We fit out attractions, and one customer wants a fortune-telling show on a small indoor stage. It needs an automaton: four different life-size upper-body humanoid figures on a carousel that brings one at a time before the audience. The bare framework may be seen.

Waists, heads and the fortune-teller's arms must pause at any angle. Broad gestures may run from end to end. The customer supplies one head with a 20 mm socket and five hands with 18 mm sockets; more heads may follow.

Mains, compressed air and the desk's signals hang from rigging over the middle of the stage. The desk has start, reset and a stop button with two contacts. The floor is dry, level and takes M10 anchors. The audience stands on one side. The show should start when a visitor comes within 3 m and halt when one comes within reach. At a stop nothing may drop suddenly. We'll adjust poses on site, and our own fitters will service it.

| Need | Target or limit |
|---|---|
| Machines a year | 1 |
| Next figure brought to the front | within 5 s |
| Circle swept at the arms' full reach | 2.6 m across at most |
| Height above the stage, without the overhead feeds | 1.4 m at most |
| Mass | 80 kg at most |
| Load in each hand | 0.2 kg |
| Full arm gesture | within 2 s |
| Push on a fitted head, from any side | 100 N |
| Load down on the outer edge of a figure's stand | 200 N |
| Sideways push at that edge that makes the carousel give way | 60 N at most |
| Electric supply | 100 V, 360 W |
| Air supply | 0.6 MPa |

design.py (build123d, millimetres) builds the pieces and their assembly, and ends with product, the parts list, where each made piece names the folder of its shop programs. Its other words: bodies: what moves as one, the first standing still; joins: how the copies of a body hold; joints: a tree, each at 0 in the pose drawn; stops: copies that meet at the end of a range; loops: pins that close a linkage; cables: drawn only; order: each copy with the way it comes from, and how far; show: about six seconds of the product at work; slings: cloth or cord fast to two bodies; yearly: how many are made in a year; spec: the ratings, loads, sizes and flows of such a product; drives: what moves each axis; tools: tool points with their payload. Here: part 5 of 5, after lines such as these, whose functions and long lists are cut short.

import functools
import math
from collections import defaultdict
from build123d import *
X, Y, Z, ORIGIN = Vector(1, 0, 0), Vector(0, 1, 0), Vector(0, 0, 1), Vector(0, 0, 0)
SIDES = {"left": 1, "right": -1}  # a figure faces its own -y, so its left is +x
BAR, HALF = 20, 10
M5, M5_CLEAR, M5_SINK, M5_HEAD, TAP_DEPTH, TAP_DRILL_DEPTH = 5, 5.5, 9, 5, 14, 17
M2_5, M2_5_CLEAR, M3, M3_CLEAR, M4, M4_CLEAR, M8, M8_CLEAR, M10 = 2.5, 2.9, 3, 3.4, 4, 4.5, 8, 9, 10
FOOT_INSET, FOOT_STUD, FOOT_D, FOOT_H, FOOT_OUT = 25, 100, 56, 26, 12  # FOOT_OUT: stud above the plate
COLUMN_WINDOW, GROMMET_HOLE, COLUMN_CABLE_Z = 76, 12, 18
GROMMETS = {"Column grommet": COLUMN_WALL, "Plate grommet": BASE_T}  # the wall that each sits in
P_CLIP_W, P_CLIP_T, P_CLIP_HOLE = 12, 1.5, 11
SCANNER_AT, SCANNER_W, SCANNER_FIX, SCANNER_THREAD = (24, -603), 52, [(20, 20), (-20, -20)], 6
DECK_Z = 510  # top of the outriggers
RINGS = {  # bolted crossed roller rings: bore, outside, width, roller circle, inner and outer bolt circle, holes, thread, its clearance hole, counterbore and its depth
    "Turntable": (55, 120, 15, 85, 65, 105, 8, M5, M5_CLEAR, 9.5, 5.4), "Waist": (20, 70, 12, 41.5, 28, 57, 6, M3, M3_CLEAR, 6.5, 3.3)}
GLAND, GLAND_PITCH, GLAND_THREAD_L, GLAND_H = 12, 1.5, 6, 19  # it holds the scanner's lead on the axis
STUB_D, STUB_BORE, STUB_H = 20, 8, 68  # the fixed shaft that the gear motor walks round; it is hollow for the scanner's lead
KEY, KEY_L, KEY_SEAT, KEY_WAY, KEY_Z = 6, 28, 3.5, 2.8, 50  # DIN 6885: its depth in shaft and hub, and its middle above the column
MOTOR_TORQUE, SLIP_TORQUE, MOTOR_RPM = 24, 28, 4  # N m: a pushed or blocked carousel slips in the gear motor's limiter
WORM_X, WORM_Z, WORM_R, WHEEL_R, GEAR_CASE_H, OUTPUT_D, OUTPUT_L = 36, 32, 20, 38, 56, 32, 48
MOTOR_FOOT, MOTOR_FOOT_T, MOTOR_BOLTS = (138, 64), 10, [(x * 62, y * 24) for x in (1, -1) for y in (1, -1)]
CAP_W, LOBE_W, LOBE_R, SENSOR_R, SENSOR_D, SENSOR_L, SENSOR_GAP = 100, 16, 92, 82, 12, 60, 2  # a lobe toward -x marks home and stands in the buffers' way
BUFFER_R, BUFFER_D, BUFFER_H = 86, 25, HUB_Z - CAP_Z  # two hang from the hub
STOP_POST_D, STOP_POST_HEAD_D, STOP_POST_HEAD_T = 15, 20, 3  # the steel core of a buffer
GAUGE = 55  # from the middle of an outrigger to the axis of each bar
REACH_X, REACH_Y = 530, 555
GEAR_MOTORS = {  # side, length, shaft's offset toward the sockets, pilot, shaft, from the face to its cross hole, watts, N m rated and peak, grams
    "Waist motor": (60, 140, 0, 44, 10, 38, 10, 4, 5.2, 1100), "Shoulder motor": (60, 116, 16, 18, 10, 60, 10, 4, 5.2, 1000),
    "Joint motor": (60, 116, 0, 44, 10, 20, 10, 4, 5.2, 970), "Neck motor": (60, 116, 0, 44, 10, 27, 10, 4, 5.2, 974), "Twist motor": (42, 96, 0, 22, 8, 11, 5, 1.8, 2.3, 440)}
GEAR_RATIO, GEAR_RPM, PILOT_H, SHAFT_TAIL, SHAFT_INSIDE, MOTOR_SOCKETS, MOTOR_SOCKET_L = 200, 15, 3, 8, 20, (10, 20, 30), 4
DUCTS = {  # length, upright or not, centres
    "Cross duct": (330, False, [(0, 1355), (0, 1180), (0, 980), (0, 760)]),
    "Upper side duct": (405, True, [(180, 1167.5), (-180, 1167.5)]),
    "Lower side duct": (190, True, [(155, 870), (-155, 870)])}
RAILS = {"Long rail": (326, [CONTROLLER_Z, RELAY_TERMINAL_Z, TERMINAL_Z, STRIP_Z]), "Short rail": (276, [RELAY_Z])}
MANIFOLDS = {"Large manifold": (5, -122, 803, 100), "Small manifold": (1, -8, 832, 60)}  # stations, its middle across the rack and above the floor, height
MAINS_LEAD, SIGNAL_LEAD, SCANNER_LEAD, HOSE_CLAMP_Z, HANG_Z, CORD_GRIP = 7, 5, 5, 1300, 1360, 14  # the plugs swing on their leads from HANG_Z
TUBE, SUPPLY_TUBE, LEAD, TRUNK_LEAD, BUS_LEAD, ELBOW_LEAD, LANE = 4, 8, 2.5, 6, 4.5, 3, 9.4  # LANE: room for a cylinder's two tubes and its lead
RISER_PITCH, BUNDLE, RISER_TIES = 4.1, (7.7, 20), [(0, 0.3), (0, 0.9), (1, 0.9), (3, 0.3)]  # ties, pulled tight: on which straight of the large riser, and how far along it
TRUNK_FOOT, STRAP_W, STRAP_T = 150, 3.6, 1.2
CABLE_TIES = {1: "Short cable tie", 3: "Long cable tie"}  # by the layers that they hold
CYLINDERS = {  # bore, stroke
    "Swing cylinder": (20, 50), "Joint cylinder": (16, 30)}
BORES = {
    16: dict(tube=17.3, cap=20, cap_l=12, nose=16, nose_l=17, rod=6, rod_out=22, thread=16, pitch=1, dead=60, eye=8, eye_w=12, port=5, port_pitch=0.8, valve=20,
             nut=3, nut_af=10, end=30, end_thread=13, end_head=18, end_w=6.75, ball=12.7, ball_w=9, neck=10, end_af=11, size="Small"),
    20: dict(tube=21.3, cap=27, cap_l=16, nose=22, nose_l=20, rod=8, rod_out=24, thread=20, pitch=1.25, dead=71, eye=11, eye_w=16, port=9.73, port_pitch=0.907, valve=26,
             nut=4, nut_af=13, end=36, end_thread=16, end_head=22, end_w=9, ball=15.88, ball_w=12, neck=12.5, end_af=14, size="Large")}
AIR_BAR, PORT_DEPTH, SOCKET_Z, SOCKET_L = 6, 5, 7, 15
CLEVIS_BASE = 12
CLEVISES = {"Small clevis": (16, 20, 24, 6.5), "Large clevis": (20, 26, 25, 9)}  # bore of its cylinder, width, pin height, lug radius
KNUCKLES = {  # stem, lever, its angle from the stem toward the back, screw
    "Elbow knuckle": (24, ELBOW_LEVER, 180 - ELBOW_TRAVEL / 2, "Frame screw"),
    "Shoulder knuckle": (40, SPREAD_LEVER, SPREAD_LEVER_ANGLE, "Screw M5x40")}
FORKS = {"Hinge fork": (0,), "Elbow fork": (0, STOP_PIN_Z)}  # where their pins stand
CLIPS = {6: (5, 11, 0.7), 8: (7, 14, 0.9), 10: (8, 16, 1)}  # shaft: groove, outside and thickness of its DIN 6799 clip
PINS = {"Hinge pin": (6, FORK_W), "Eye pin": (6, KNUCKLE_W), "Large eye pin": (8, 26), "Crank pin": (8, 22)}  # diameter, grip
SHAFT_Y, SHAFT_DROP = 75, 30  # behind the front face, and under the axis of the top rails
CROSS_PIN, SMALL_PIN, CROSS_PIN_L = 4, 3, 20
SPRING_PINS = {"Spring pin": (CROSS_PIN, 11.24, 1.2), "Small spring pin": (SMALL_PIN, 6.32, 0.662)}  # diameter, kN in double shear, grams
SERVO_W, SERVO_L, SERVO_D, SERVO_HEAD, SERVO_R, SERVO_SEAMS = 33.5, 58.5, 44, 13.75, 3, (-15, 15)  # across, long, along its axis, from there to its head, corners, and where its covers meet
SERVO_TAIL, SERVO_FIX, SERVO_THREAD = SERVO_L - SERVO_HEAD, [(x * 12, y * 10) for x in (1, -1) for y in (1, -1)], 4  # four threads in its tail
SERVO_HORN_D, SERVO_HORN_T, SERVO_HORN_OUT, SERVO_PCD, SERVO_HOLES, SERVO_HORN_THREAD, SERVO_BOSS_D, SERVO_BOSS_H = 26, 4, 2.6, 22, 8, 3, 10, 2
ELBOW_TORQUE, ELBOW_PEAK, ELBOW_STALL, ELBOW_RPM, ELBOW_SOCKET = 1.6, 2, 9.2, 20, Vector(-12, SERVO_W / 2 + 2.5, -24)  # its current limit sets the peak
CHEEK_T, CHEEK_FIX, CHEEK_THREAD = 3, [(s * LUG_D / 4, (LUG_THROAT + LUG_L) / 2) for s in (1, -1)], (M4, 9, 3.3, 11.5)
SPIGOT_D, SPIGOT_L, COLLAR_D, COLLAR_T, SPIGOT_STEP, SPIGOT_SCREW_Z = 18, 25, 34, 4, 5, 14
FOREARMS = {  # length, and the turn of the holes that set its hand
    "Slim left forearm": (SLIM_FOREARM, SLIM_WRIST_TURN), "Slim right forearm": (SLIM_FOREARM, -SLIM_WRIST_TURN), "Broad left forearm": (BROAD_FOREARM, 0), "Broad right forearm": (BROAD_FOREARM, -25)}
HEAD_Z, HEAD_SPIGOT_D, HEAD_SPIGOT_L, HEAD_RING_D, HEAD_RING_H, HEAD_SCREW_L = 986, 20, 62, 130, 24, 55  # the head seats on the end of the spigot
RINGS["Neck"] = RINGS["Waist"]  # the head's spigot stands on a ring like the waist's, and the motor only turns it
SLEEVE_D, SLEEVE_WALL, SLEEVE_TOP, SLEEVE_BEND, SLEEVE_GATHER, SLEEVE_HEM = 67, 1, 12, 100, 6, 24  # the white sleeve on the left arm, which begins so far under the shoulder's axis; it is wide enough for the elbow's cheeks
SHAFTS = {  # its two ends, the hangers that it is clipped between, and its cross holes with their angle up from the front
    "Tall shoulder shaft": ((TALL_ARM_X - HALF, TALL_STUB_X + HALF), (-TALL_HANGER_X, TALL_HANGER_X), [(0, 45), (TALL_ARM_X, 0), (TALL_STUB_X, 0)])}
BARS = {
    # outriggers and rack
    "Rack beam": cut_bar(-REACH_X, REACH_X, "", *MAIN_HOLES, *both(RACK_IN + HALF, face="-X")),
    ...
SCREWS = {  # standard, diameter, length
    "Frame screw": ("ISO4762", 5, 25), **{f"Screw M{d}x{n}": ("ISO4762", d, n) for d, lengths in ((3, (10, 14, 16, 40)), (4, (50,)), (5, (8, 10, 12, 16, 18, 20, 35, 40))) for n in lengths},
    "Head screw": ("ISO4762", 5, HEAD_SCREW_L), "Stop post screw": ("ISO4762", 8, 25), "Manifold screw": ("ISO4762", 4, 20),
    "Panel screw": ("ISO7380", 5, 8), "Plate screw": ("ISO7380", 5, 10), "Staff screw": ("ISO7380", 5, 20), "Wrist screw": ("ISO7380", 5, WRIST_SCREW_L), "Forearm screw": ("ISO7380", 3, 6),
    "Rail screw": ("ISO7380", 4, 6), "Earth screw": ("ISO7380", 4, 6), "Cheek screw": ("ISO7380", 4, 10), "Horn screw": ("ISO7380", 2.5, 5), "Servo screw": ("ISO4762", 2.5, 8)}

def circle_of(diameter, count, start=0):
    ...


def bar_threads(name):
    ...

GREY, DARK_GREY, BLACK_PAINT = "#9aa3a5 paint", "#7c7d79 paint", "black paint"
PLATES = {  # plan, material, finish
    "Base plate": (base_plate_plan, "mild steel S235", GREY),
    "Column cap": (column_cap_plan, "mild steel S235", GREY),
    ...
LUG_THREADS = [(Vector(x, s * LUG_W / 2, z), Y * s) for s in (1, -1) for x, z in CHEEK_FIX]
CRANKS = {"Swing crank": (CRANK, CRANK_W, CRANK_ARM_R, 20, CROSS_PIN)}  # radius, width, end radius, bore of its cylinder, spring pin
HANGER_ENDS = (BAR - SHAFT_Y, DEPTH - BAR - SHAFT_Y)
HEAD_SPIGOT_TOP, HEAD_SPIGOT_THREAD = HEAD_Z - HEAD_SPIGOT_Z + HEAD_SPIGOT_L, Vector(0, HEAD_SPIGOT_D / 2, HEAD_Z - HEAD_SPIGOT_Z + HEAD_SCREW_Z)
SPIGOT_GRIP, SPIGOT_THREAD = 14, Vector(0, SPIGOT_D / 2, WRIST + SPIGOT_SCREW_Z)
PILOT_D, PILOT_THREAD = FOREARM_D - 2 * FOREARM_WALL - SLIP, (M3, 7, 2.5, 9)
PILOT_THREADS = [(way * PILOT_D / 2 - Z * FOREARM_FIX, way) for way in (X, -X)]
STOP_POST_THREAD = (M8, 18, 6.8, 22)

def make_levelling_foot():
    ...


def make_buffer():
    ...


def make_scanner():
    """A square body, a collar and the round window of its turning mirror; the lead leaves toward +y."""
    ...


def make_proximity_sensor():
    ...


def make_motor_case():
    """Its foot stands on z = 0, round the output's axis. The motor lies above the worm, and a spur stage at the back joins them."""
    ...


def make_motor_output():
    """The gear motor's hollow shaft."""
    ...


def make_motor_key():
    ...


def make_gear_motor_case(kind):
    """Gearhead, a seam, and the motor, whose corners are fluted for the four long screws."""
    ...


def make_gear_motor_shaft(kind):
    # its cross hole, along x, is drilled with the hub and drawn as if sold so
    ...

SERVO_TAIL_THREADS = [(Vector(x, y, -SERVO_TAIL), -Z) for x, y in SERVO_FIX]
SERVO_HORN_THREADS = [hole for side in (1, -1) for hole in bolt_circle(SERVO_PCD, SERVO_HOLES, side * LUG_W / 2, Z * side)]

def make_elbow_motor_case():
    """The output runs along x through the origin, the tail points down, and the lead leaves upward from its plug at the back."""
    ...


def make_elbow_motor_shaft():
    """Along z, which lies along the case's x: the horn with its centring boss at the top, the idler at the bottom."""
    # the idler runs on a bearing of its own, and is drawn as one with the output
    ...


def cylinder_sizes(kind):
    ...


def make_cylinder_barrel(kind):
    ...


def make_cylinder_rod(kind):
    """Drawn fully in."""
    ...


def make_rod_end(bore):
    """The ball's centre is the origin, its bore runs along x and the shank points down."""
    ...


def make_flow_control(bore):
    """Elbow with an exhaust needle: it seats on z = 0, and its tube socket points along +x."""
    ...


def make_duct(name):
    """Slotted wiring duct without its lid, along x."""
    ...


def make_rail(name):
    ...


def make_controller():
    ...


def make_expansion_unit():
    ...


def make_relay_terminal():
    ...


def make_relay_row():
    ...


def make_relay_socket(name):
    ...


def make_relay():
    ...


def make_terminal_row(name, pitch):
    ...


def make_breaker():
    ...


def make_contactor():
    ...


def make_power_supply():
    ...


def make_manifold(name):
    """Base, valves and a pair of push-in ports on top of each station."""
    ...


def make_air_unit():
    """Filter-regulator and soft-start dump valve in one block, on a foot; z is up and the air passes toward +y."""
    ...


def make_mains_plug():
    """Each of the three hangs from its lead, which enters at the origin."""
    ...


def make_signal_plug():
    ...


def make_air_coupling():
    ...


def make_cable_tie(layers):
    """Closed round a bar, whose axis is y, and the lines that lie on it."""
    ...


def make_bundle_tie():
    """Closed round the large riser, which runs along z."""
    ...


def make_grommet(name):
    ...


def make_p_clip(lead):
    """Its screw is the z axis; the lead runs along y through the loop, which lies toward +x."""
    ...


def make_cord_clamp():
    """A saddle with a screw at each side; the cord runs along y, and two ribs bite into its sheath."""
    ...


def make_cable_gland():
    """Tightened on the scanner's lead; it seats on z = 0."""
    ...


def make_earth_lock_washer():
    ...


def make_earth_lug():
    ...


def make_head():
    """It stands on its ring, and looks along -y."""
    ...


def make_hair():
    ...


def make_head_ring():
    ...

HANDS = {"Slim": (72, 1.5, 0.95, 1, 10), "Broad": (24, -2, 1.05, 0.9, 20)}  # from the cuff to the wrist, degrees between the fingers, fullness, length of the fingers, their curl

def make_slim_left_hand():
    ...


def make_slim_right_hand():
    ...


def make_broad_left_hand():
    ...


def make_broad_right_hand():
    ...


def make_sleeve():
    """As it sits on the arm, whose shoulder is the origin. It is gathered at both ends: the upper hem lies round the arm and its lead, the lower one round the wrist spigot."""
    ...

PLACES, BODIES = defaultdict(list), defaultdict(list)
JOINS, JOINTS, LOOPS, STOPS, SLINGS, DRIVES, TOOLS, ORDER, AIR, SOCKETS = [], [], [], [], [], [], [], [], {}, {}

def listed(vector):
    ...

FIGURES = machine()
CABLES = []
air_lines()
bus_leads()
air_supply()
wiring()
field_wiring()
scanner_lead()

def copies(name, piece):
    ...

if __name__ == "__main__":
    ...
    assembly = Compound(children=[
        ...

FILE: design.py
        *copies("Levelling foot", make_levelling_foot()),  # Levelling foot
        *copies("Buffer", make_buffer()),  # Buffer
        *copies("Scanner", make_scanner()),  # Scanner
        *copies("Proximity sensor", make_proximity_sensor()),  # Proximity sensor
        *copies("Motor case", make_motor_case()),  # Motor case
        *copies("Motor output", make_motor_output()),  # Motor output
        *copies("Motor key", make_motor_key()),  # Motor key
        *copies("Joint motor case", make_gear_motor_case("Joint motor")),  # Joint motor case
        *copies("Neck motor case", make_gear_motor_case("Neck motor")),  # Neck motor case
        *copies("Shoulder motor case", make_gear_motor_case("Shoulder motor")),  # Shoulder motor case
        *copies("Twist motor case", make_gear_motor_case("Twist motor")),  # Twist motor case
        *copies("Waist motor case", make_gear_motor_case("Waist motor")),  # Waist motor case
        *copies("Joint motor shaft", make_gear_motor_shaft("Joint motor")),  # Joint motor shaft
        *copies("Neck motor shaft", make_gear_motor_shaft("Neck motor")),  # Neck motor shaft
        *copies("Shoulder motor shaft", make_gear_motor_shaft("Shoulder motor")),  # Shoulder motor shaft
        *copies("Twist motor shaft", make_gear_motor_shaft("Twist motor")),  # Twist motor shaft
        *copies("Waist motor shaft", make_gear_motor_shaft("Waist motor")),  # Waist motor shaft
        *copies("Elbow motor case", make_elbow_motor_case()),  # Elbow motor case
        *copies("Elbow motor shaft", make_elbow_motor_shaft()),  # Elbow motor shaft
        *copies("Joint cylinder barrel", make_cylinder_barrel("Joint cylinder")),  # Joint cylinder barrel
        *copies("Swing cylinder barrel", make_cylinder_barrel("Swing cylinder")),  # Swing cylinder barrel
        *copies("Joint cylinder rod", make_cylinder_rod("Joint cylinder")),  # Joint cylinder rod
        *copies("Swing cylinder rod", make_cylinder_rod("Swing cylinder")),  # Swing cylinder rod
        *copies("Large rod end", make_rod_end(20)),  # Large rod end
        *copies("Small rod end", make_rod_end(16)),  # Small rod end
        *copies("Large flow control", make_flow_control(20)),  # Large flow control
        *copies("Small flow control", make_flow_control(16)),  # Small flow control
        *copies("Cross duct", make_duct("Cross duct")),  # Cross duct
        *copies("Lower side duct", make_duct("Lower side duct")),  # Lower side duct
        *copies("Upper side duct", make_duct("Upper side duct")),  # Upper side duct
        *copies("Long rail", make_rail("Long rail")),  # Long rail
        *copies("Short rail", make_rail("Short rail")),  # Short rail
        *copies("Controller", make_controller()),  # Controller
        *copies("Expansion unit", make_expansion_unit()),  # Expansion unit
        *copies("Relay terminal", make_relay_terminal()),  # Relay terminal
        *copies("Relay row", make_relay_row()),  # Relay row
        *copies("Lower relay socket", make_relay_socket("Lower relay socket")),  # Lower relay socket
        *copies("Upper relay socket", make_relay_socket("Upper relay socket")),  # Upper relay socket
        *copies("Lower relay", make_relay()),  # Lower relay
        *copies("Upper relay", make_relay()),  # Upper relay
        *copies("Supply terminals", make_terminal_row("Supply terminals", 10)),  # Supply terminals
        *copies("Terminal strip", make_terminal_row("Terminal strip", 5)),  # Terminal strip
        *copies("Contactor", make_contactor()),  # Contactor
        *copies("Breaker", make_breaker()),  # Breaker
        *copies("Power supply", make_power_supply()),  # Power supply
        *copies("Large manifold", make_manifold("Large manifold")),  # Large manifold
        *copies("Small manifold", make_manifold("Small manifold")),  # Small manifold
        *copies("Air unit", make_air_unit()),  # Air unit
        *copies("Mains plug", make_mains_plug()),  # Mains plug
        *copies("Signal plug", make_signal_plug()),  # Signal plug
        *copies("Air coupling", make_air_coupling()),  # Air coupling
        *copies("Long cable tie", make_cable_tie(3)),  # Long cable tie
        *copies("Short cable tie", make_cable_tie(1)),  # Short cable tie
        *copies("Bundle tie", make_bundle_tie()),  # Bundle tie
        *copies("Column grommet", make_grommet("Column grommet")),  # Column grommet
        *copies("Plate grommet", make_grommet("Plate grommet")),  # Plate grommet
        *copies("P-clip 5", make_p_clip(5)),  # P-clip 5
        *copies("P-clip 8", make_p_clip(8)),  # P-clip 8
        *copies("Cord clamp", make_cord_clamp()),  # Cord clamp
        *copies("Cable gland", make_cable_gland()),  # Cable gland
        *copies("Earth lock washer", make_earth_lock_washer()),  # Earth lock washer
        *copies("Earth lug", make_earth_lug()),  # Earth lug
        *copies("Head", make_head()),  # Head
        *copies("Hair", make_hair()),  # Hair
        *copies("Head ring", make_head_ring()),  # Head ring
        *copies("Slim left hand", make_slim_left_hand()),  # Slim left hand
        *copies("Slim right hand", make_slim_right_hand()),  # Slim right hand
        *copies("Broad left hand", make_broad_left_hand()),  # Broad left hand
        *copies("Broad right hand", make_broad_right_hand()),  # Broad right hand
        *copies("Sleeve", make_sleeve()),  # Sleeve
    ])


def thread(male, d, pitch, start, end):
    return {"male": male, "d": d, "pitch": pitch, "from": listed(Vector(start)), "to": listed(Vector(end))}


PITCH = {2.5: 0.45, 3: 0.5, 4: 0.7, 5: 0.8, 6: 1, 8: 1.25, 10: 1.5, 12: 1}  # M12 x 1 takes the sensor


def female(at, way, d=M5, depth=TAP_DEPTH):
    return thread(False, d, PITCH[d], at, Vector(at) - way * depth)


def made(name, material, finish, threads=()):
    return {name: {"folder": name.lower().replace(" ", "_"), "material": material, "finish": finish} | ({"threads": list(threads)} if threads else {})}


def bought(name, what, material=None, finish=None, grams=None, threads=(), **more):
    spec = {"bought": what, "material": material, "finish": finish, "grams": grams, "threads": list(threads)} | more
    return {name: {key: value for key, value in spec.items() if value}}


def ends(**joints):
    """Air joints just short of their "low" or "high" end."""
    ranges = {joint["name"]: joint["range"] for joint in JOINTS if "range" in joint}
    return {name: ranges[name][end == "high"] + (0.2 if end == "low" else -0.2) for end, names in joints.items() for name in names}


def plate_threads(name):
    _, thickness, holes = PLATES[name][0]()
    return [female((x, y, thickness), Z, d, thickness) for x, y, d, is_tapped in holes if is_tapped]


def cylinder_pieces(kind):
    c = cylinder_sizes(kind)
    what = f"round air cylinder {c['bore']} x {c['stroke']}, bumpers, two reed switch position sensors on one lead, {round(AIR_BAR / 10 * math.pi / 4 * c['bore'] ** 2)} N at {AIR_BAR} bar"
    ports = [thread(False, c["port"], c["port_pitch"], (c["cap"] / 2, 0, z), (c["cap"] / 2 - PORT_DEPTH, 0, z)) for z in c["ports"]]
    barrel_grams, rod_grams = (72, 29) if c["bore"] == 16 else (156, 65)
    return (bought(kind + " barrel", what, "stainless steel 304 and aluminium", "stainless steel", barrel_grams, ports)
            | bought(kind + " rod", what, "stainless steel", "chrome", rod_grams, [thread(True, c["rod"], c["pitch"], Z * c["thread_z"], Z * (c["thread_z"] + c["thread"]))]))

def gear_motor_pieces(kind):
    side, _, _, _, shaft_d, reach, watts, rated, _, grams = GEAR_MOTORS[kind]
    shaft_grams = round(7.85e-3 * math.pi / 4 * shaft_d ** 2 * (SHAFT_INSIDE + reach + SHAFT_TAIL))
    what = f"brushless gear motor {side} x {side}, 24 V {watts} W, {GEAR_RATIO}:1, {GEAR_RPM} rpm, {rated} N m, holding brake, absolute encoder, built-in driver"
    colour = {"Waist motor": "#33508a", "Shoulder motor": "#1f2b47", "Joint motor": "#4d5c78", "Neck motor": "#4d5c78", "Twist motor": "#24272e"}[kind]
    return bought(kind + " case", what, "aluminium and steel", colour + " paint", grams - shaft_grams) | bought(kind + " shaft", what, "steel C45", "steel", shaft_grams)


def ring_pieces(kind, rating, outer_grams, inner_grams):
    bore, outside, width, _, circle, _, holes, screw, *_ = RINGS[kind]
    what = f"bolted crossed roller bearing {bore} x {outside} x {width}, sealed, static {rating} kN"
    return (bought(kind + " outer ring", what, "bearing steel", "ground steel", outer_grams)
            | bought(kind + " inner ring", what, "bearing steel", "ground steel", inner_grams, [female((x, y, 0), -Z, screw, width) for x, y in circle_of(circle, holes)]))


def air_fittings(bore, port_name, grams):
    c = BORES[bore]
    return (bought(c["size"] + " lock nut", f"ISO4035 M{c['rod']}")
            | bought(c["size"] + " rod end", f"female rod end M{c['rod']}, right-hand, bore {c['rod']}, head {c['end_head']}", "zinc steel", "zinc steel", grams, [female(-Z * c["end"], -Z, c["rod"], c["end_thread"] + 1)])
            | bought(c["size"] + " flow control", f"one-way flow control elbow {port_name}, 4 mm tube", "brass and PBT", "nickel", bore // 2,
                     [thread(True, c["port"], c["port_pitch"], ORIGIN, Z * (1 - PORT_DEPTH))]))


MILLED, STEEL, SHAFT_STEEL, SKIN = "aluminium 6061-T6", "stainless steel 303", "alloy steel 42CrMo4", "#efc4a0 plastic"
MOTOR = f"brushless worm gear motor, hollow shaft {STUB_D} with keyway, 24 V 25 W, {MOTOR_RPM} rpm, {MOTOR_TORQUE} N m, self-locking, torque limiter {SLIP_TORQUE} N m, encoder, built-in driver"
ELBOW_MOTOR = f"smart servo Dynamixel XH540-V270-R with horn and idler, {SERVO_W} x {SERVO_L} x {SERVO_D}, 24 V, stall {ELBOW_STALL} N m at 2.4 A, 34 rpm, absolute encoder, built-in driver, RS-485"
HEAD = "mannequin head with rooted hair and base ring"
RELAY = "plug-in relay 24 V DC, 2 changeover 5 A, with diode, socket and DIN rail clip"
RELAY_TERMINAL = "relay terminal, 16 relays 24 V DC 5 A, DIN rail clip"
PIECES = [
    *(made(name, "aluminium 6063-T6", "aluminium", [female(at, way) for at, way in bar_threads(name)]) for name in BARS),
    *(made(name, material, finish, plate_threads(name)) for name, (_, material, finish) in PLATES.items()),
    made("Column tube", "mild steel S235", GREY), made("Forearm cover", "PVC", "white plastic"), made("White tube", "PVC", "white plastic"),
    *(made(name, "aluminium 6063-T6", "aluminium") for name in FOREARMS),
    *(made(name, MILLED, "aluminium") for name in (*KNUCKLES, *CRANKS, *FORKS, "Arm hub", "Tube saddle", "Neck flange", "Waist hub")),
    *(made(name, MILLED, "aluminium", [female(at, way, *CHEEK_THREAD[:2]) for at, way in LUG_THREADS]) for name in ("Elbow lug", "Twist lug")),
    made("Elbow spigot", MILLED, "aluminium", [female(at, way, *PILOT_THREAD[:2]) for at, way in PILOT_THREADS]),
    made("Wrist spigot", MILLED, "aluminium", [female(SPIGOT_THREAD, Y, M5, SPIGOT_D)]),
    made("Tube spigot", MILLED, "aluminium", [female(SPIGOT_THREAD, Y, M5, SPIGOT_D), *(female(at, way, *PILOT_THREAD[:2]) for at, way in PILOT_THREADS)]),
    made("Head spigot", MILLED, "aluminium", [female(HEAD_SPIGOT_THREAD, Y, M5, HEAD_SPIGOT_D)]),
    *(made(name, MILLED, "aluminium", [female(ORIGIN, -Z, M5, CLEVIS_BASE)]) for name in CLEVISES),
    *(made(name, MILLED, "aluminium", [female((0, y, SHAFT_DROP), way) for y, way in zip(HANGER_ENDS, (-Y, Y))]) for name in ("Left hanger", "Right hanger")),
    made("Stop post", STEEL, "stainless steel", [female(ORIGIN, -Z, *STOP_POST_THREAD[:2])]),
    made("Carousel stub", "steel C45", "oiled steel"),
    *(made(name, STEEL, "stainless steel") for name in PINS), *(made(name, SHAFT_STEEL, "ground steel") for name in SHAFTS),
    *(bought(name, f"{standard} M{d}x{length}", finish="zinc steel") for name, (standard, d, length) in SCREWS.items()),
    *(bought(f"Clip {d}", f"DIN6799 {CLIPS[d][0]}") for d in CLIPS),
    bought("Foot nut", "ISO4032 M10"), bought("Sensor nut", "ISO4035 M12x1"),
    bought("Slot nut", "quarter-turn slot nut M5 for a 6 mm slot, steel", "zinc steel", "zinc steel", 1.2, [female(Z * 1.3, Z, M5, 4.4)]),
    bought("Corner bracket", "cast corner bracket 28 x 28 for profile 20", "aluminium A380", "aluminium", 10),
    *(bought(name, f"slotted spring pin ISO 8752 {d} x {CROSS_PIN_L}, heavy duty, {shear} kN", "spring steel", "oiled spring steel", grams, flexible=True) for name, (d, shear, grams) in SPRING_PINS.items()),
    bought("Flanged bush", "flanged plain bush 6 x 8 x 6, flange 12, plastic", "filled pa6 with solid lubricant", "dark grey plastic", 0.3),
    bought("Bearing inner ring", "BEARING 6200"), bought("Bearing outer ring", "BEARING 6200"),
    ring_pieces("Turntable", 29.5, 631, 369), *(ring_pieces(kind, 8.35, 190, 100) for kind in ("Waist", "Neck")),
    bought("Crate", "stacking harvest crate 540 x 370 x 340, 300 kg", "PP", "#ee8a1e plastic", 2100),
    bought("Levelling foot", "levelling foot M10 x 100, steel base 56, 350 kg", "zinc steel", "zinc steel", 150, [thread(True, M10, PITCH[M10], ORIGIN, Z * FOOT_STUD)]),
    bought("Buffer", f"rubber bush {STOP_POST_D} x {BUFFER_D} x {BUFFER_H}, 70 Shore A", "rubber NR", "black rubber", 22),
    bought("Scanner", "laser range scanner 24 V 2.5 W, 240 degrees, 4 m, with two zone outputs", "PC", "black plastic", 160, [female((x, y, 0), -Z, M3, SCANNER_THREAD) for x, y in SCANNER_FIX]),
    bought("Proximity sensor", "inductive proximity sensor M12 x 1, range 4 mm, 24 V", "brass", "nickel", 30, [thread(True, SENSOR_D, PITCH[SENSOR_D], ORIGIN, Z * SENSOR_L)]),
    bought("Motor case", MOTOR, "aluminium and steel", "nickel", 2600, [*(female((x, y, 0), -Z, M5, MOTOR_FOOT_T) for x, y in MOTOR_BOLTS), thread(False, GLAND, GLAND_PITCH, Z * GEAR_CASE_H, Z * OUTPUT_L)]),
    bought("Motor output", MOTOR, "steel C45", "steel", 190),
    bought("Motor key", f"parallel key {KEY} x {KEY} x {KEY_L}, round ends, DIN 6885", "steel C45", "steel", 7.5),
    *(gear_motor_pieces(kind) for kind in GEAR_MOTORS),
    bought("Elbow motor case", ELBOW_MOTOR, "aluminium and steel", "aluminium", 150, [female(at, way, M2_5, SERVO_THREAD) for at, way in SERVO_TAIL_THREADS]),
    bought("Elbow motor shaft", ELBOW_MOTOR, "aluminium and steel", "aluminium", 23, [female(at, way, M2_5, SERVO_HORN_THREAD) for at, way in SERVO_HORN_THREADS]),
    *(cylinder_pieces(kind) for kind in CYLINDERS), air_fittings(16, "M5", 25), air_fittings(20, "G1/8", 43),
    *(bought(name, f"slotted wiring duct 30 x 60, {row[0]} long", "PVC", "light grey plastic", round(0.33 * row[0])) for name, row in DUCTS.items()),
    *(bought(name, f"DIN rail 35 x 7.5, {row[0]} long", "zinc steel", "zinc steel", round(0.33 * row[0])) for name, row in RAILS.items()),
    bought("Controller", "programmable controller 24 V, 24 inputs, 16 outputs, RS-485 bus, DIN rail clip", "PC-ABS V0", "#3c4250 plastic", 600),
    bought("Expansion unit", "controller expansion unit 24 V, 8 inputs, 8 outputs, DIN rail clip", "PC-ABS V0", "#3c4250 plastic", 250),
    bought("Relay terminal", RELAY_TERMINAL, "PBT-GF30 V0", "#d9bf8f plastic", 480), bought("Relay row", RELAY_TERMINAL, "PBT-GF30 V0", "#2a2d38 plastic", 250),
    *(bought(f"{row} relay socket", RELAY, "PBT-GF30 V0", "#9a6a3c plastic", 55) | bought(f"{row} relay", RELAY, "PC V0", "#1c1c22 plastic", 35) for row in ("Upper", "Lower")),
    bought("Supply terminals", "terminal block 12 ways, 15 A, DIN rail clip", "PA6 V0", "#33343a plastic", 170),
    bought("Terminal strip", "double-deck terminal block, 2 x 40 ways, 10 A, DIN rail clip", "PA6 V0", "#1f7a46 plastic", 260),
    bought("Contactor", "mini contactor 3 pole, 20 A at 24 V DC, force-guided mirror contact, coil 24 V DC 1.8 W with suppressor, DIN rail clip", "PA6 V0", "#33343a plastic", 225),
    bought("Breaker", "earth-leakage circuit breaker 2 pole, 100 V, 6 A, 30 mA, DIN rail clip", "PA6 V0", "white plastic", 200),
    bought("Power supply", "enclosed power supply 100 V to 24 V 360 W, 15 A, with fuse and overload cut-out, DIN rail clip", "PC-ABS V0", "light grey plastic", 800),
    *(bought(name, f"manifold with {row[0]} x solenoid valve 5/2, spring return, 24 V DC 0.4 W, silenced, 4 mm ports", "aluminium and PBT", "#d8d6cc plastic", 120 + 75 * row[0]) for name, row in MANIFOLDS.items()),
    bought("Air unit", "filter-regulator G1/4 with gauge and 3/2 soft-start solenoid dump valve 24 V DC, on a foot", "aluminium A380", "black paint", 520),
    bought("Mains plug", "locking mains plug 100 V 15 A, 2 pole and earth, with cord grip", "PA6 V0", "black plastic", 60),
    bought("Signal plug", "round signal plug, 8 pins, with cord grip", "PA6", "black plastic", 35),
    bought("Air coupling", "quick coupling nipple for 8 mm air tube", "brass", "nickel", 30),
    *(bought(name, f"nylon cable tie {STRAP_W} wide, closed round {BAR} x {round(BAR + layers * LANE)}", "PA6", "black plastic", 0.8, flexible=True) for layers, name in CABLE_TIES.items()),
    bought("Bundle tie", f"nylon cable tie {STRAP_W} wide, closed round a bundle of {round(BUNDLE[0])} x {round(BUNDLE[1])}", "PA6", "black plastic", 0.8, flexible=True),
    *(bought(name, f"rubber cable grommet, hole {GROMMET_HOLE}, wall {wall}", "rubber", "black rubber", 1) for name, wall in GROMMETS.items()),
    *(bought(f"P-clip {lead}", f"rubber-lined steel P-clip for a {lead} mm cable, {P_CLIP_W} wide, hole M5", "zinc steel", "black rubber", 5) for lead in (SIGNAL_LEAD, SUPPLY_TUBE)),  # band and lining are drawn as one
    bought("Cord clamp", "ribbed cord anchorage saddle for a 6 to 8 mm mains cord, two holes M5, 100 N", "PA6 V0", "black plastic", 2),
    bought("Cable gland", "cable gland M12 x 1.5, nickel-plated brass, for 3 to 6.5 mm", "brass", "nickel", 14.8, [thread(True, GLAND, GLAND_PITCH, ORIGIN, -Z * GLAND_THREAD_L)]),
    bought("Earth lug", "ring lug M4 for 2 mm2 earth wire, tinned", "copper", "tin", 1), bought("Earth lock washer", "toothed lock washer DIN 6797 M4", "spring steel", "zinc steel", 0.1),
    bought("Sleeve", f"cotton costume sleeve {SLEEVE_D} across, hemmed at each end", "fabric", "white cloth", 25),
    # Head and hands come with their sockets; the cross holes for their screws are drilled on assembly and drawn as if sold so
    bought("Head", HEAD, "PVC", SKIN, 560), bought("Hair", HEAD, "PA6", "#17120f plastic", 120), bought("Head ring", HEAD, "ABS", "#ece4c4 plastic", 110),
    *(bought(f"{kind} {word} hand", f"mannequin hand, {word}, {kind.lower()}, hollow vinyl, socket {SPIGOT_D}", "PVC", SKIN, 150) for kind in HANDS for word in SIDES)]

product = {
    "name": "Four-figure carousel automaton, an upper-body humanoid show robot with gear motors and air cylinders",
    "yearly": 1,
    "pieces": {name: spec for piece in PIECES for name, spec in piece.items()},
    "bodies": {"base": BODIES["base"]} | BODIES,
    "joins": JOINS,  # every screw in a limb, a clevis or the turntable goes in with medium thread locker
    "joints": JOINTS,
    "loops": LOOPS,
    "stops": STOPS,
    "slings": SLINGS,
    "drives": DRIVES,
    "tools": TOOLS,  # a pushed arm gives way, against its air or its motor's current limit
    # Rails: 100 V, 6 A from the mains plug through the cord clamp and the earth-leakage breaker to the power supply; the cord's earth core and the supply's earth terminal each go to a stud on the panel.
    #        24 V, 15 A from the power supply to the supply terminals. Always on, 1.4 A: controller and expansion units 0.6 A, relay and contactor coils 0.6 A, scanner and sensors 0.2 A.
    #        24 V switched, in 2.5 mm2 through the two 20 A contactors in series: all motors and valves. 9.2 A with every motor at its rated load, 12 A at their peaks; a show takes under half of that.
    # Each motor has its driver and encoder inside, and takes its set points from the controller's RS-485 bus. A square gear motor's brake is on without power, and the carousel's worm locks itself.
    #        The elbow servos have no brake: at a stop the forearms sink against their gearing.
    # Four lower relays feed the drives, each through the terminal strip and a 6 mm lead (2 x 1 mm2 and a pair): carousel 1.3 A; slim figure 2.9 A; broad figure 2.5 A; box figure 2 A.
    # In a figure the lead goes to the waist motor (0.5 A), a 4.5 mm lead on to the neck motor (0.5 A), two more to the shoulder (0.5 A) or twist motors (0.3 A), and 3 mm leads to the elbow servos (0.45 A).
    # Dump valve, 0.2 A, vents the supply without power: a lower relay, 4 mm lead. The last two lower relays are cue contacts for sound and light. Expansion outputs work all seven.
    # 6 valve coils of 17 mA: from the controller through the relay terminal; terminal strip, then an 8 mm multicore and a 4 mm lead to the manifolds. The two valves of a broad shoulder switch together.
    # 12 reed switches, at both ends of every stroke (2.5 mm three-core leads), and the home sensor (4 mm lead): terminal strip, then multicores to the inputs of controller and expansion units.
    # Scanner: 5 mm lead, coiled in the hollow column, terminal strip, controller inputs. Its far zone starts the show and its near zone halts it.
    # Stop button, start and reset are on the operator's desk, and come in by the signal plug; start and reset go to controller inputs
    #        A 4 mm lead takes the stop button's two contacts past the controller, each to the coil of one contactor, which holds itself by a spare pole.
    #        The three upper relays switch signals only: one gives the reset, and picks up only through both mirror contacts, so a welded contactor bars the restart; two report the channels to the controller.
    # Mains, air and signal come from the stage rigging over the axis, on hanging leads with slack for the 270 degrees, and meet the three plugs
    # Air at 6 bar: coupling, filter-regulator, soft-start dump valve, an 8 mm tube to each manifold, two 4 mm tubes to each cylinder's flow controls.
    #        At a stop both sides of every cylinder vent, and those arms sink through their exhaust needles. At a start the air rises slowly, so every stroke works against a full chamber.
    # The controller keeps the elbows bent while the carousel turns, so that the hands pass over the scanner, and keeps neighbours' arms apart.
    # A pair or a bundle of cores between two devices is drawn as one cable
    "cables": CABLES,
    "order": ORDER,
    "show": [
        {"move": {"slim waist": 25, "slim neck": -40, "slim left swing": 70, "slim left elbow": 50, "slim right swing": 20, "slim right elbow": 30, "broad right twist": -90, "broad right elbow": 30,
                  "box waist": -25, "box neck": 40, "box left swing": 80} | ends(high=["tall right elbow"]), "seconds": 1},
        {"move": {"slim waist": -20, "slim neck": 40, "slim left swing": 20, "slim right swing": 80, "slim right elbow": 0, "broad neck": -40, "broad left twist": 50, "broad left elbow": -30,
                  "box waist": 25, "box neck": -40, "box left swing": 10, "box right swing": 80} | ends(high=["broad left spread", "broad right spread", "tall swing"]), "seconds": 1.5},
        {"move": {"carousel": 30, "slim waist": 0, "slim neck": 0, "slim right swing": 30, "slim right elbow": 50, "broad waist": -20, "broad neck": 40, "broad left twist": 0, "broad left elbow": 0,
                  "box waist": 0, "box right swing": 20} | ends(low=["tall right elbow"]), "seconds": 1.5},
        {"move": {"carousel": 65, "slim left swing": 60, "slim left elbow": 0, "broad waist": 20, "broad neck": -30, "box left swing": 60, "box neck": 0}
                 | ends(low=["broad left spread", "broad right spread"], high=["tall right elbow"]), "seconds": 1.5},
        {"move": {"carousel": 90, "slim left swing": 10, "slim left elbow": 40, "slim right swing": 10, "broad waist": 0, "broad neck": 0, "broad right elbow": -20, "box left swing": 0, "box right swing": 0}
                 | ends(low=["tall swing"]), "seconds": 1.5},
        # On to the fourth figure and back the same way, so that every change is a quarter turn
        {"move": {"carousel": 180}, "seconds": 4.5},
        {"move": {"box left swing": 60, "box right swing": 60}, "seconds": 1.5},
        {"move": {"box left swing": 0, "box right swing": 0}, "seconds": 1.5},
        {"move": {"carousel": 270}, "seconds": 4.5},
        {"move": ends(high=["tall swing"]), "seconds": 1.5},
        {"move": ends(low=["tall swing"]), "seconds": 1.5},
        {"move": {"carousel": 180}, "seconds": 4.5},
        {"move": {"carousel": 90}, "seconds": 4.5},
        {"move": {"carousel": 0}, "seconds": 4.5}],
    "spec": {"grams": 60000, "volts": 100, "watts": 360,
             "loads": [{"on": "Head-1", "newtons": 100, "way": [0, 1, 0]}, {"on": "Outrigger-3", "newtons": 200, "way": [0, 0, -1], "at": [GAUGE, -REACH_Y, DECK_Z]}]},
}
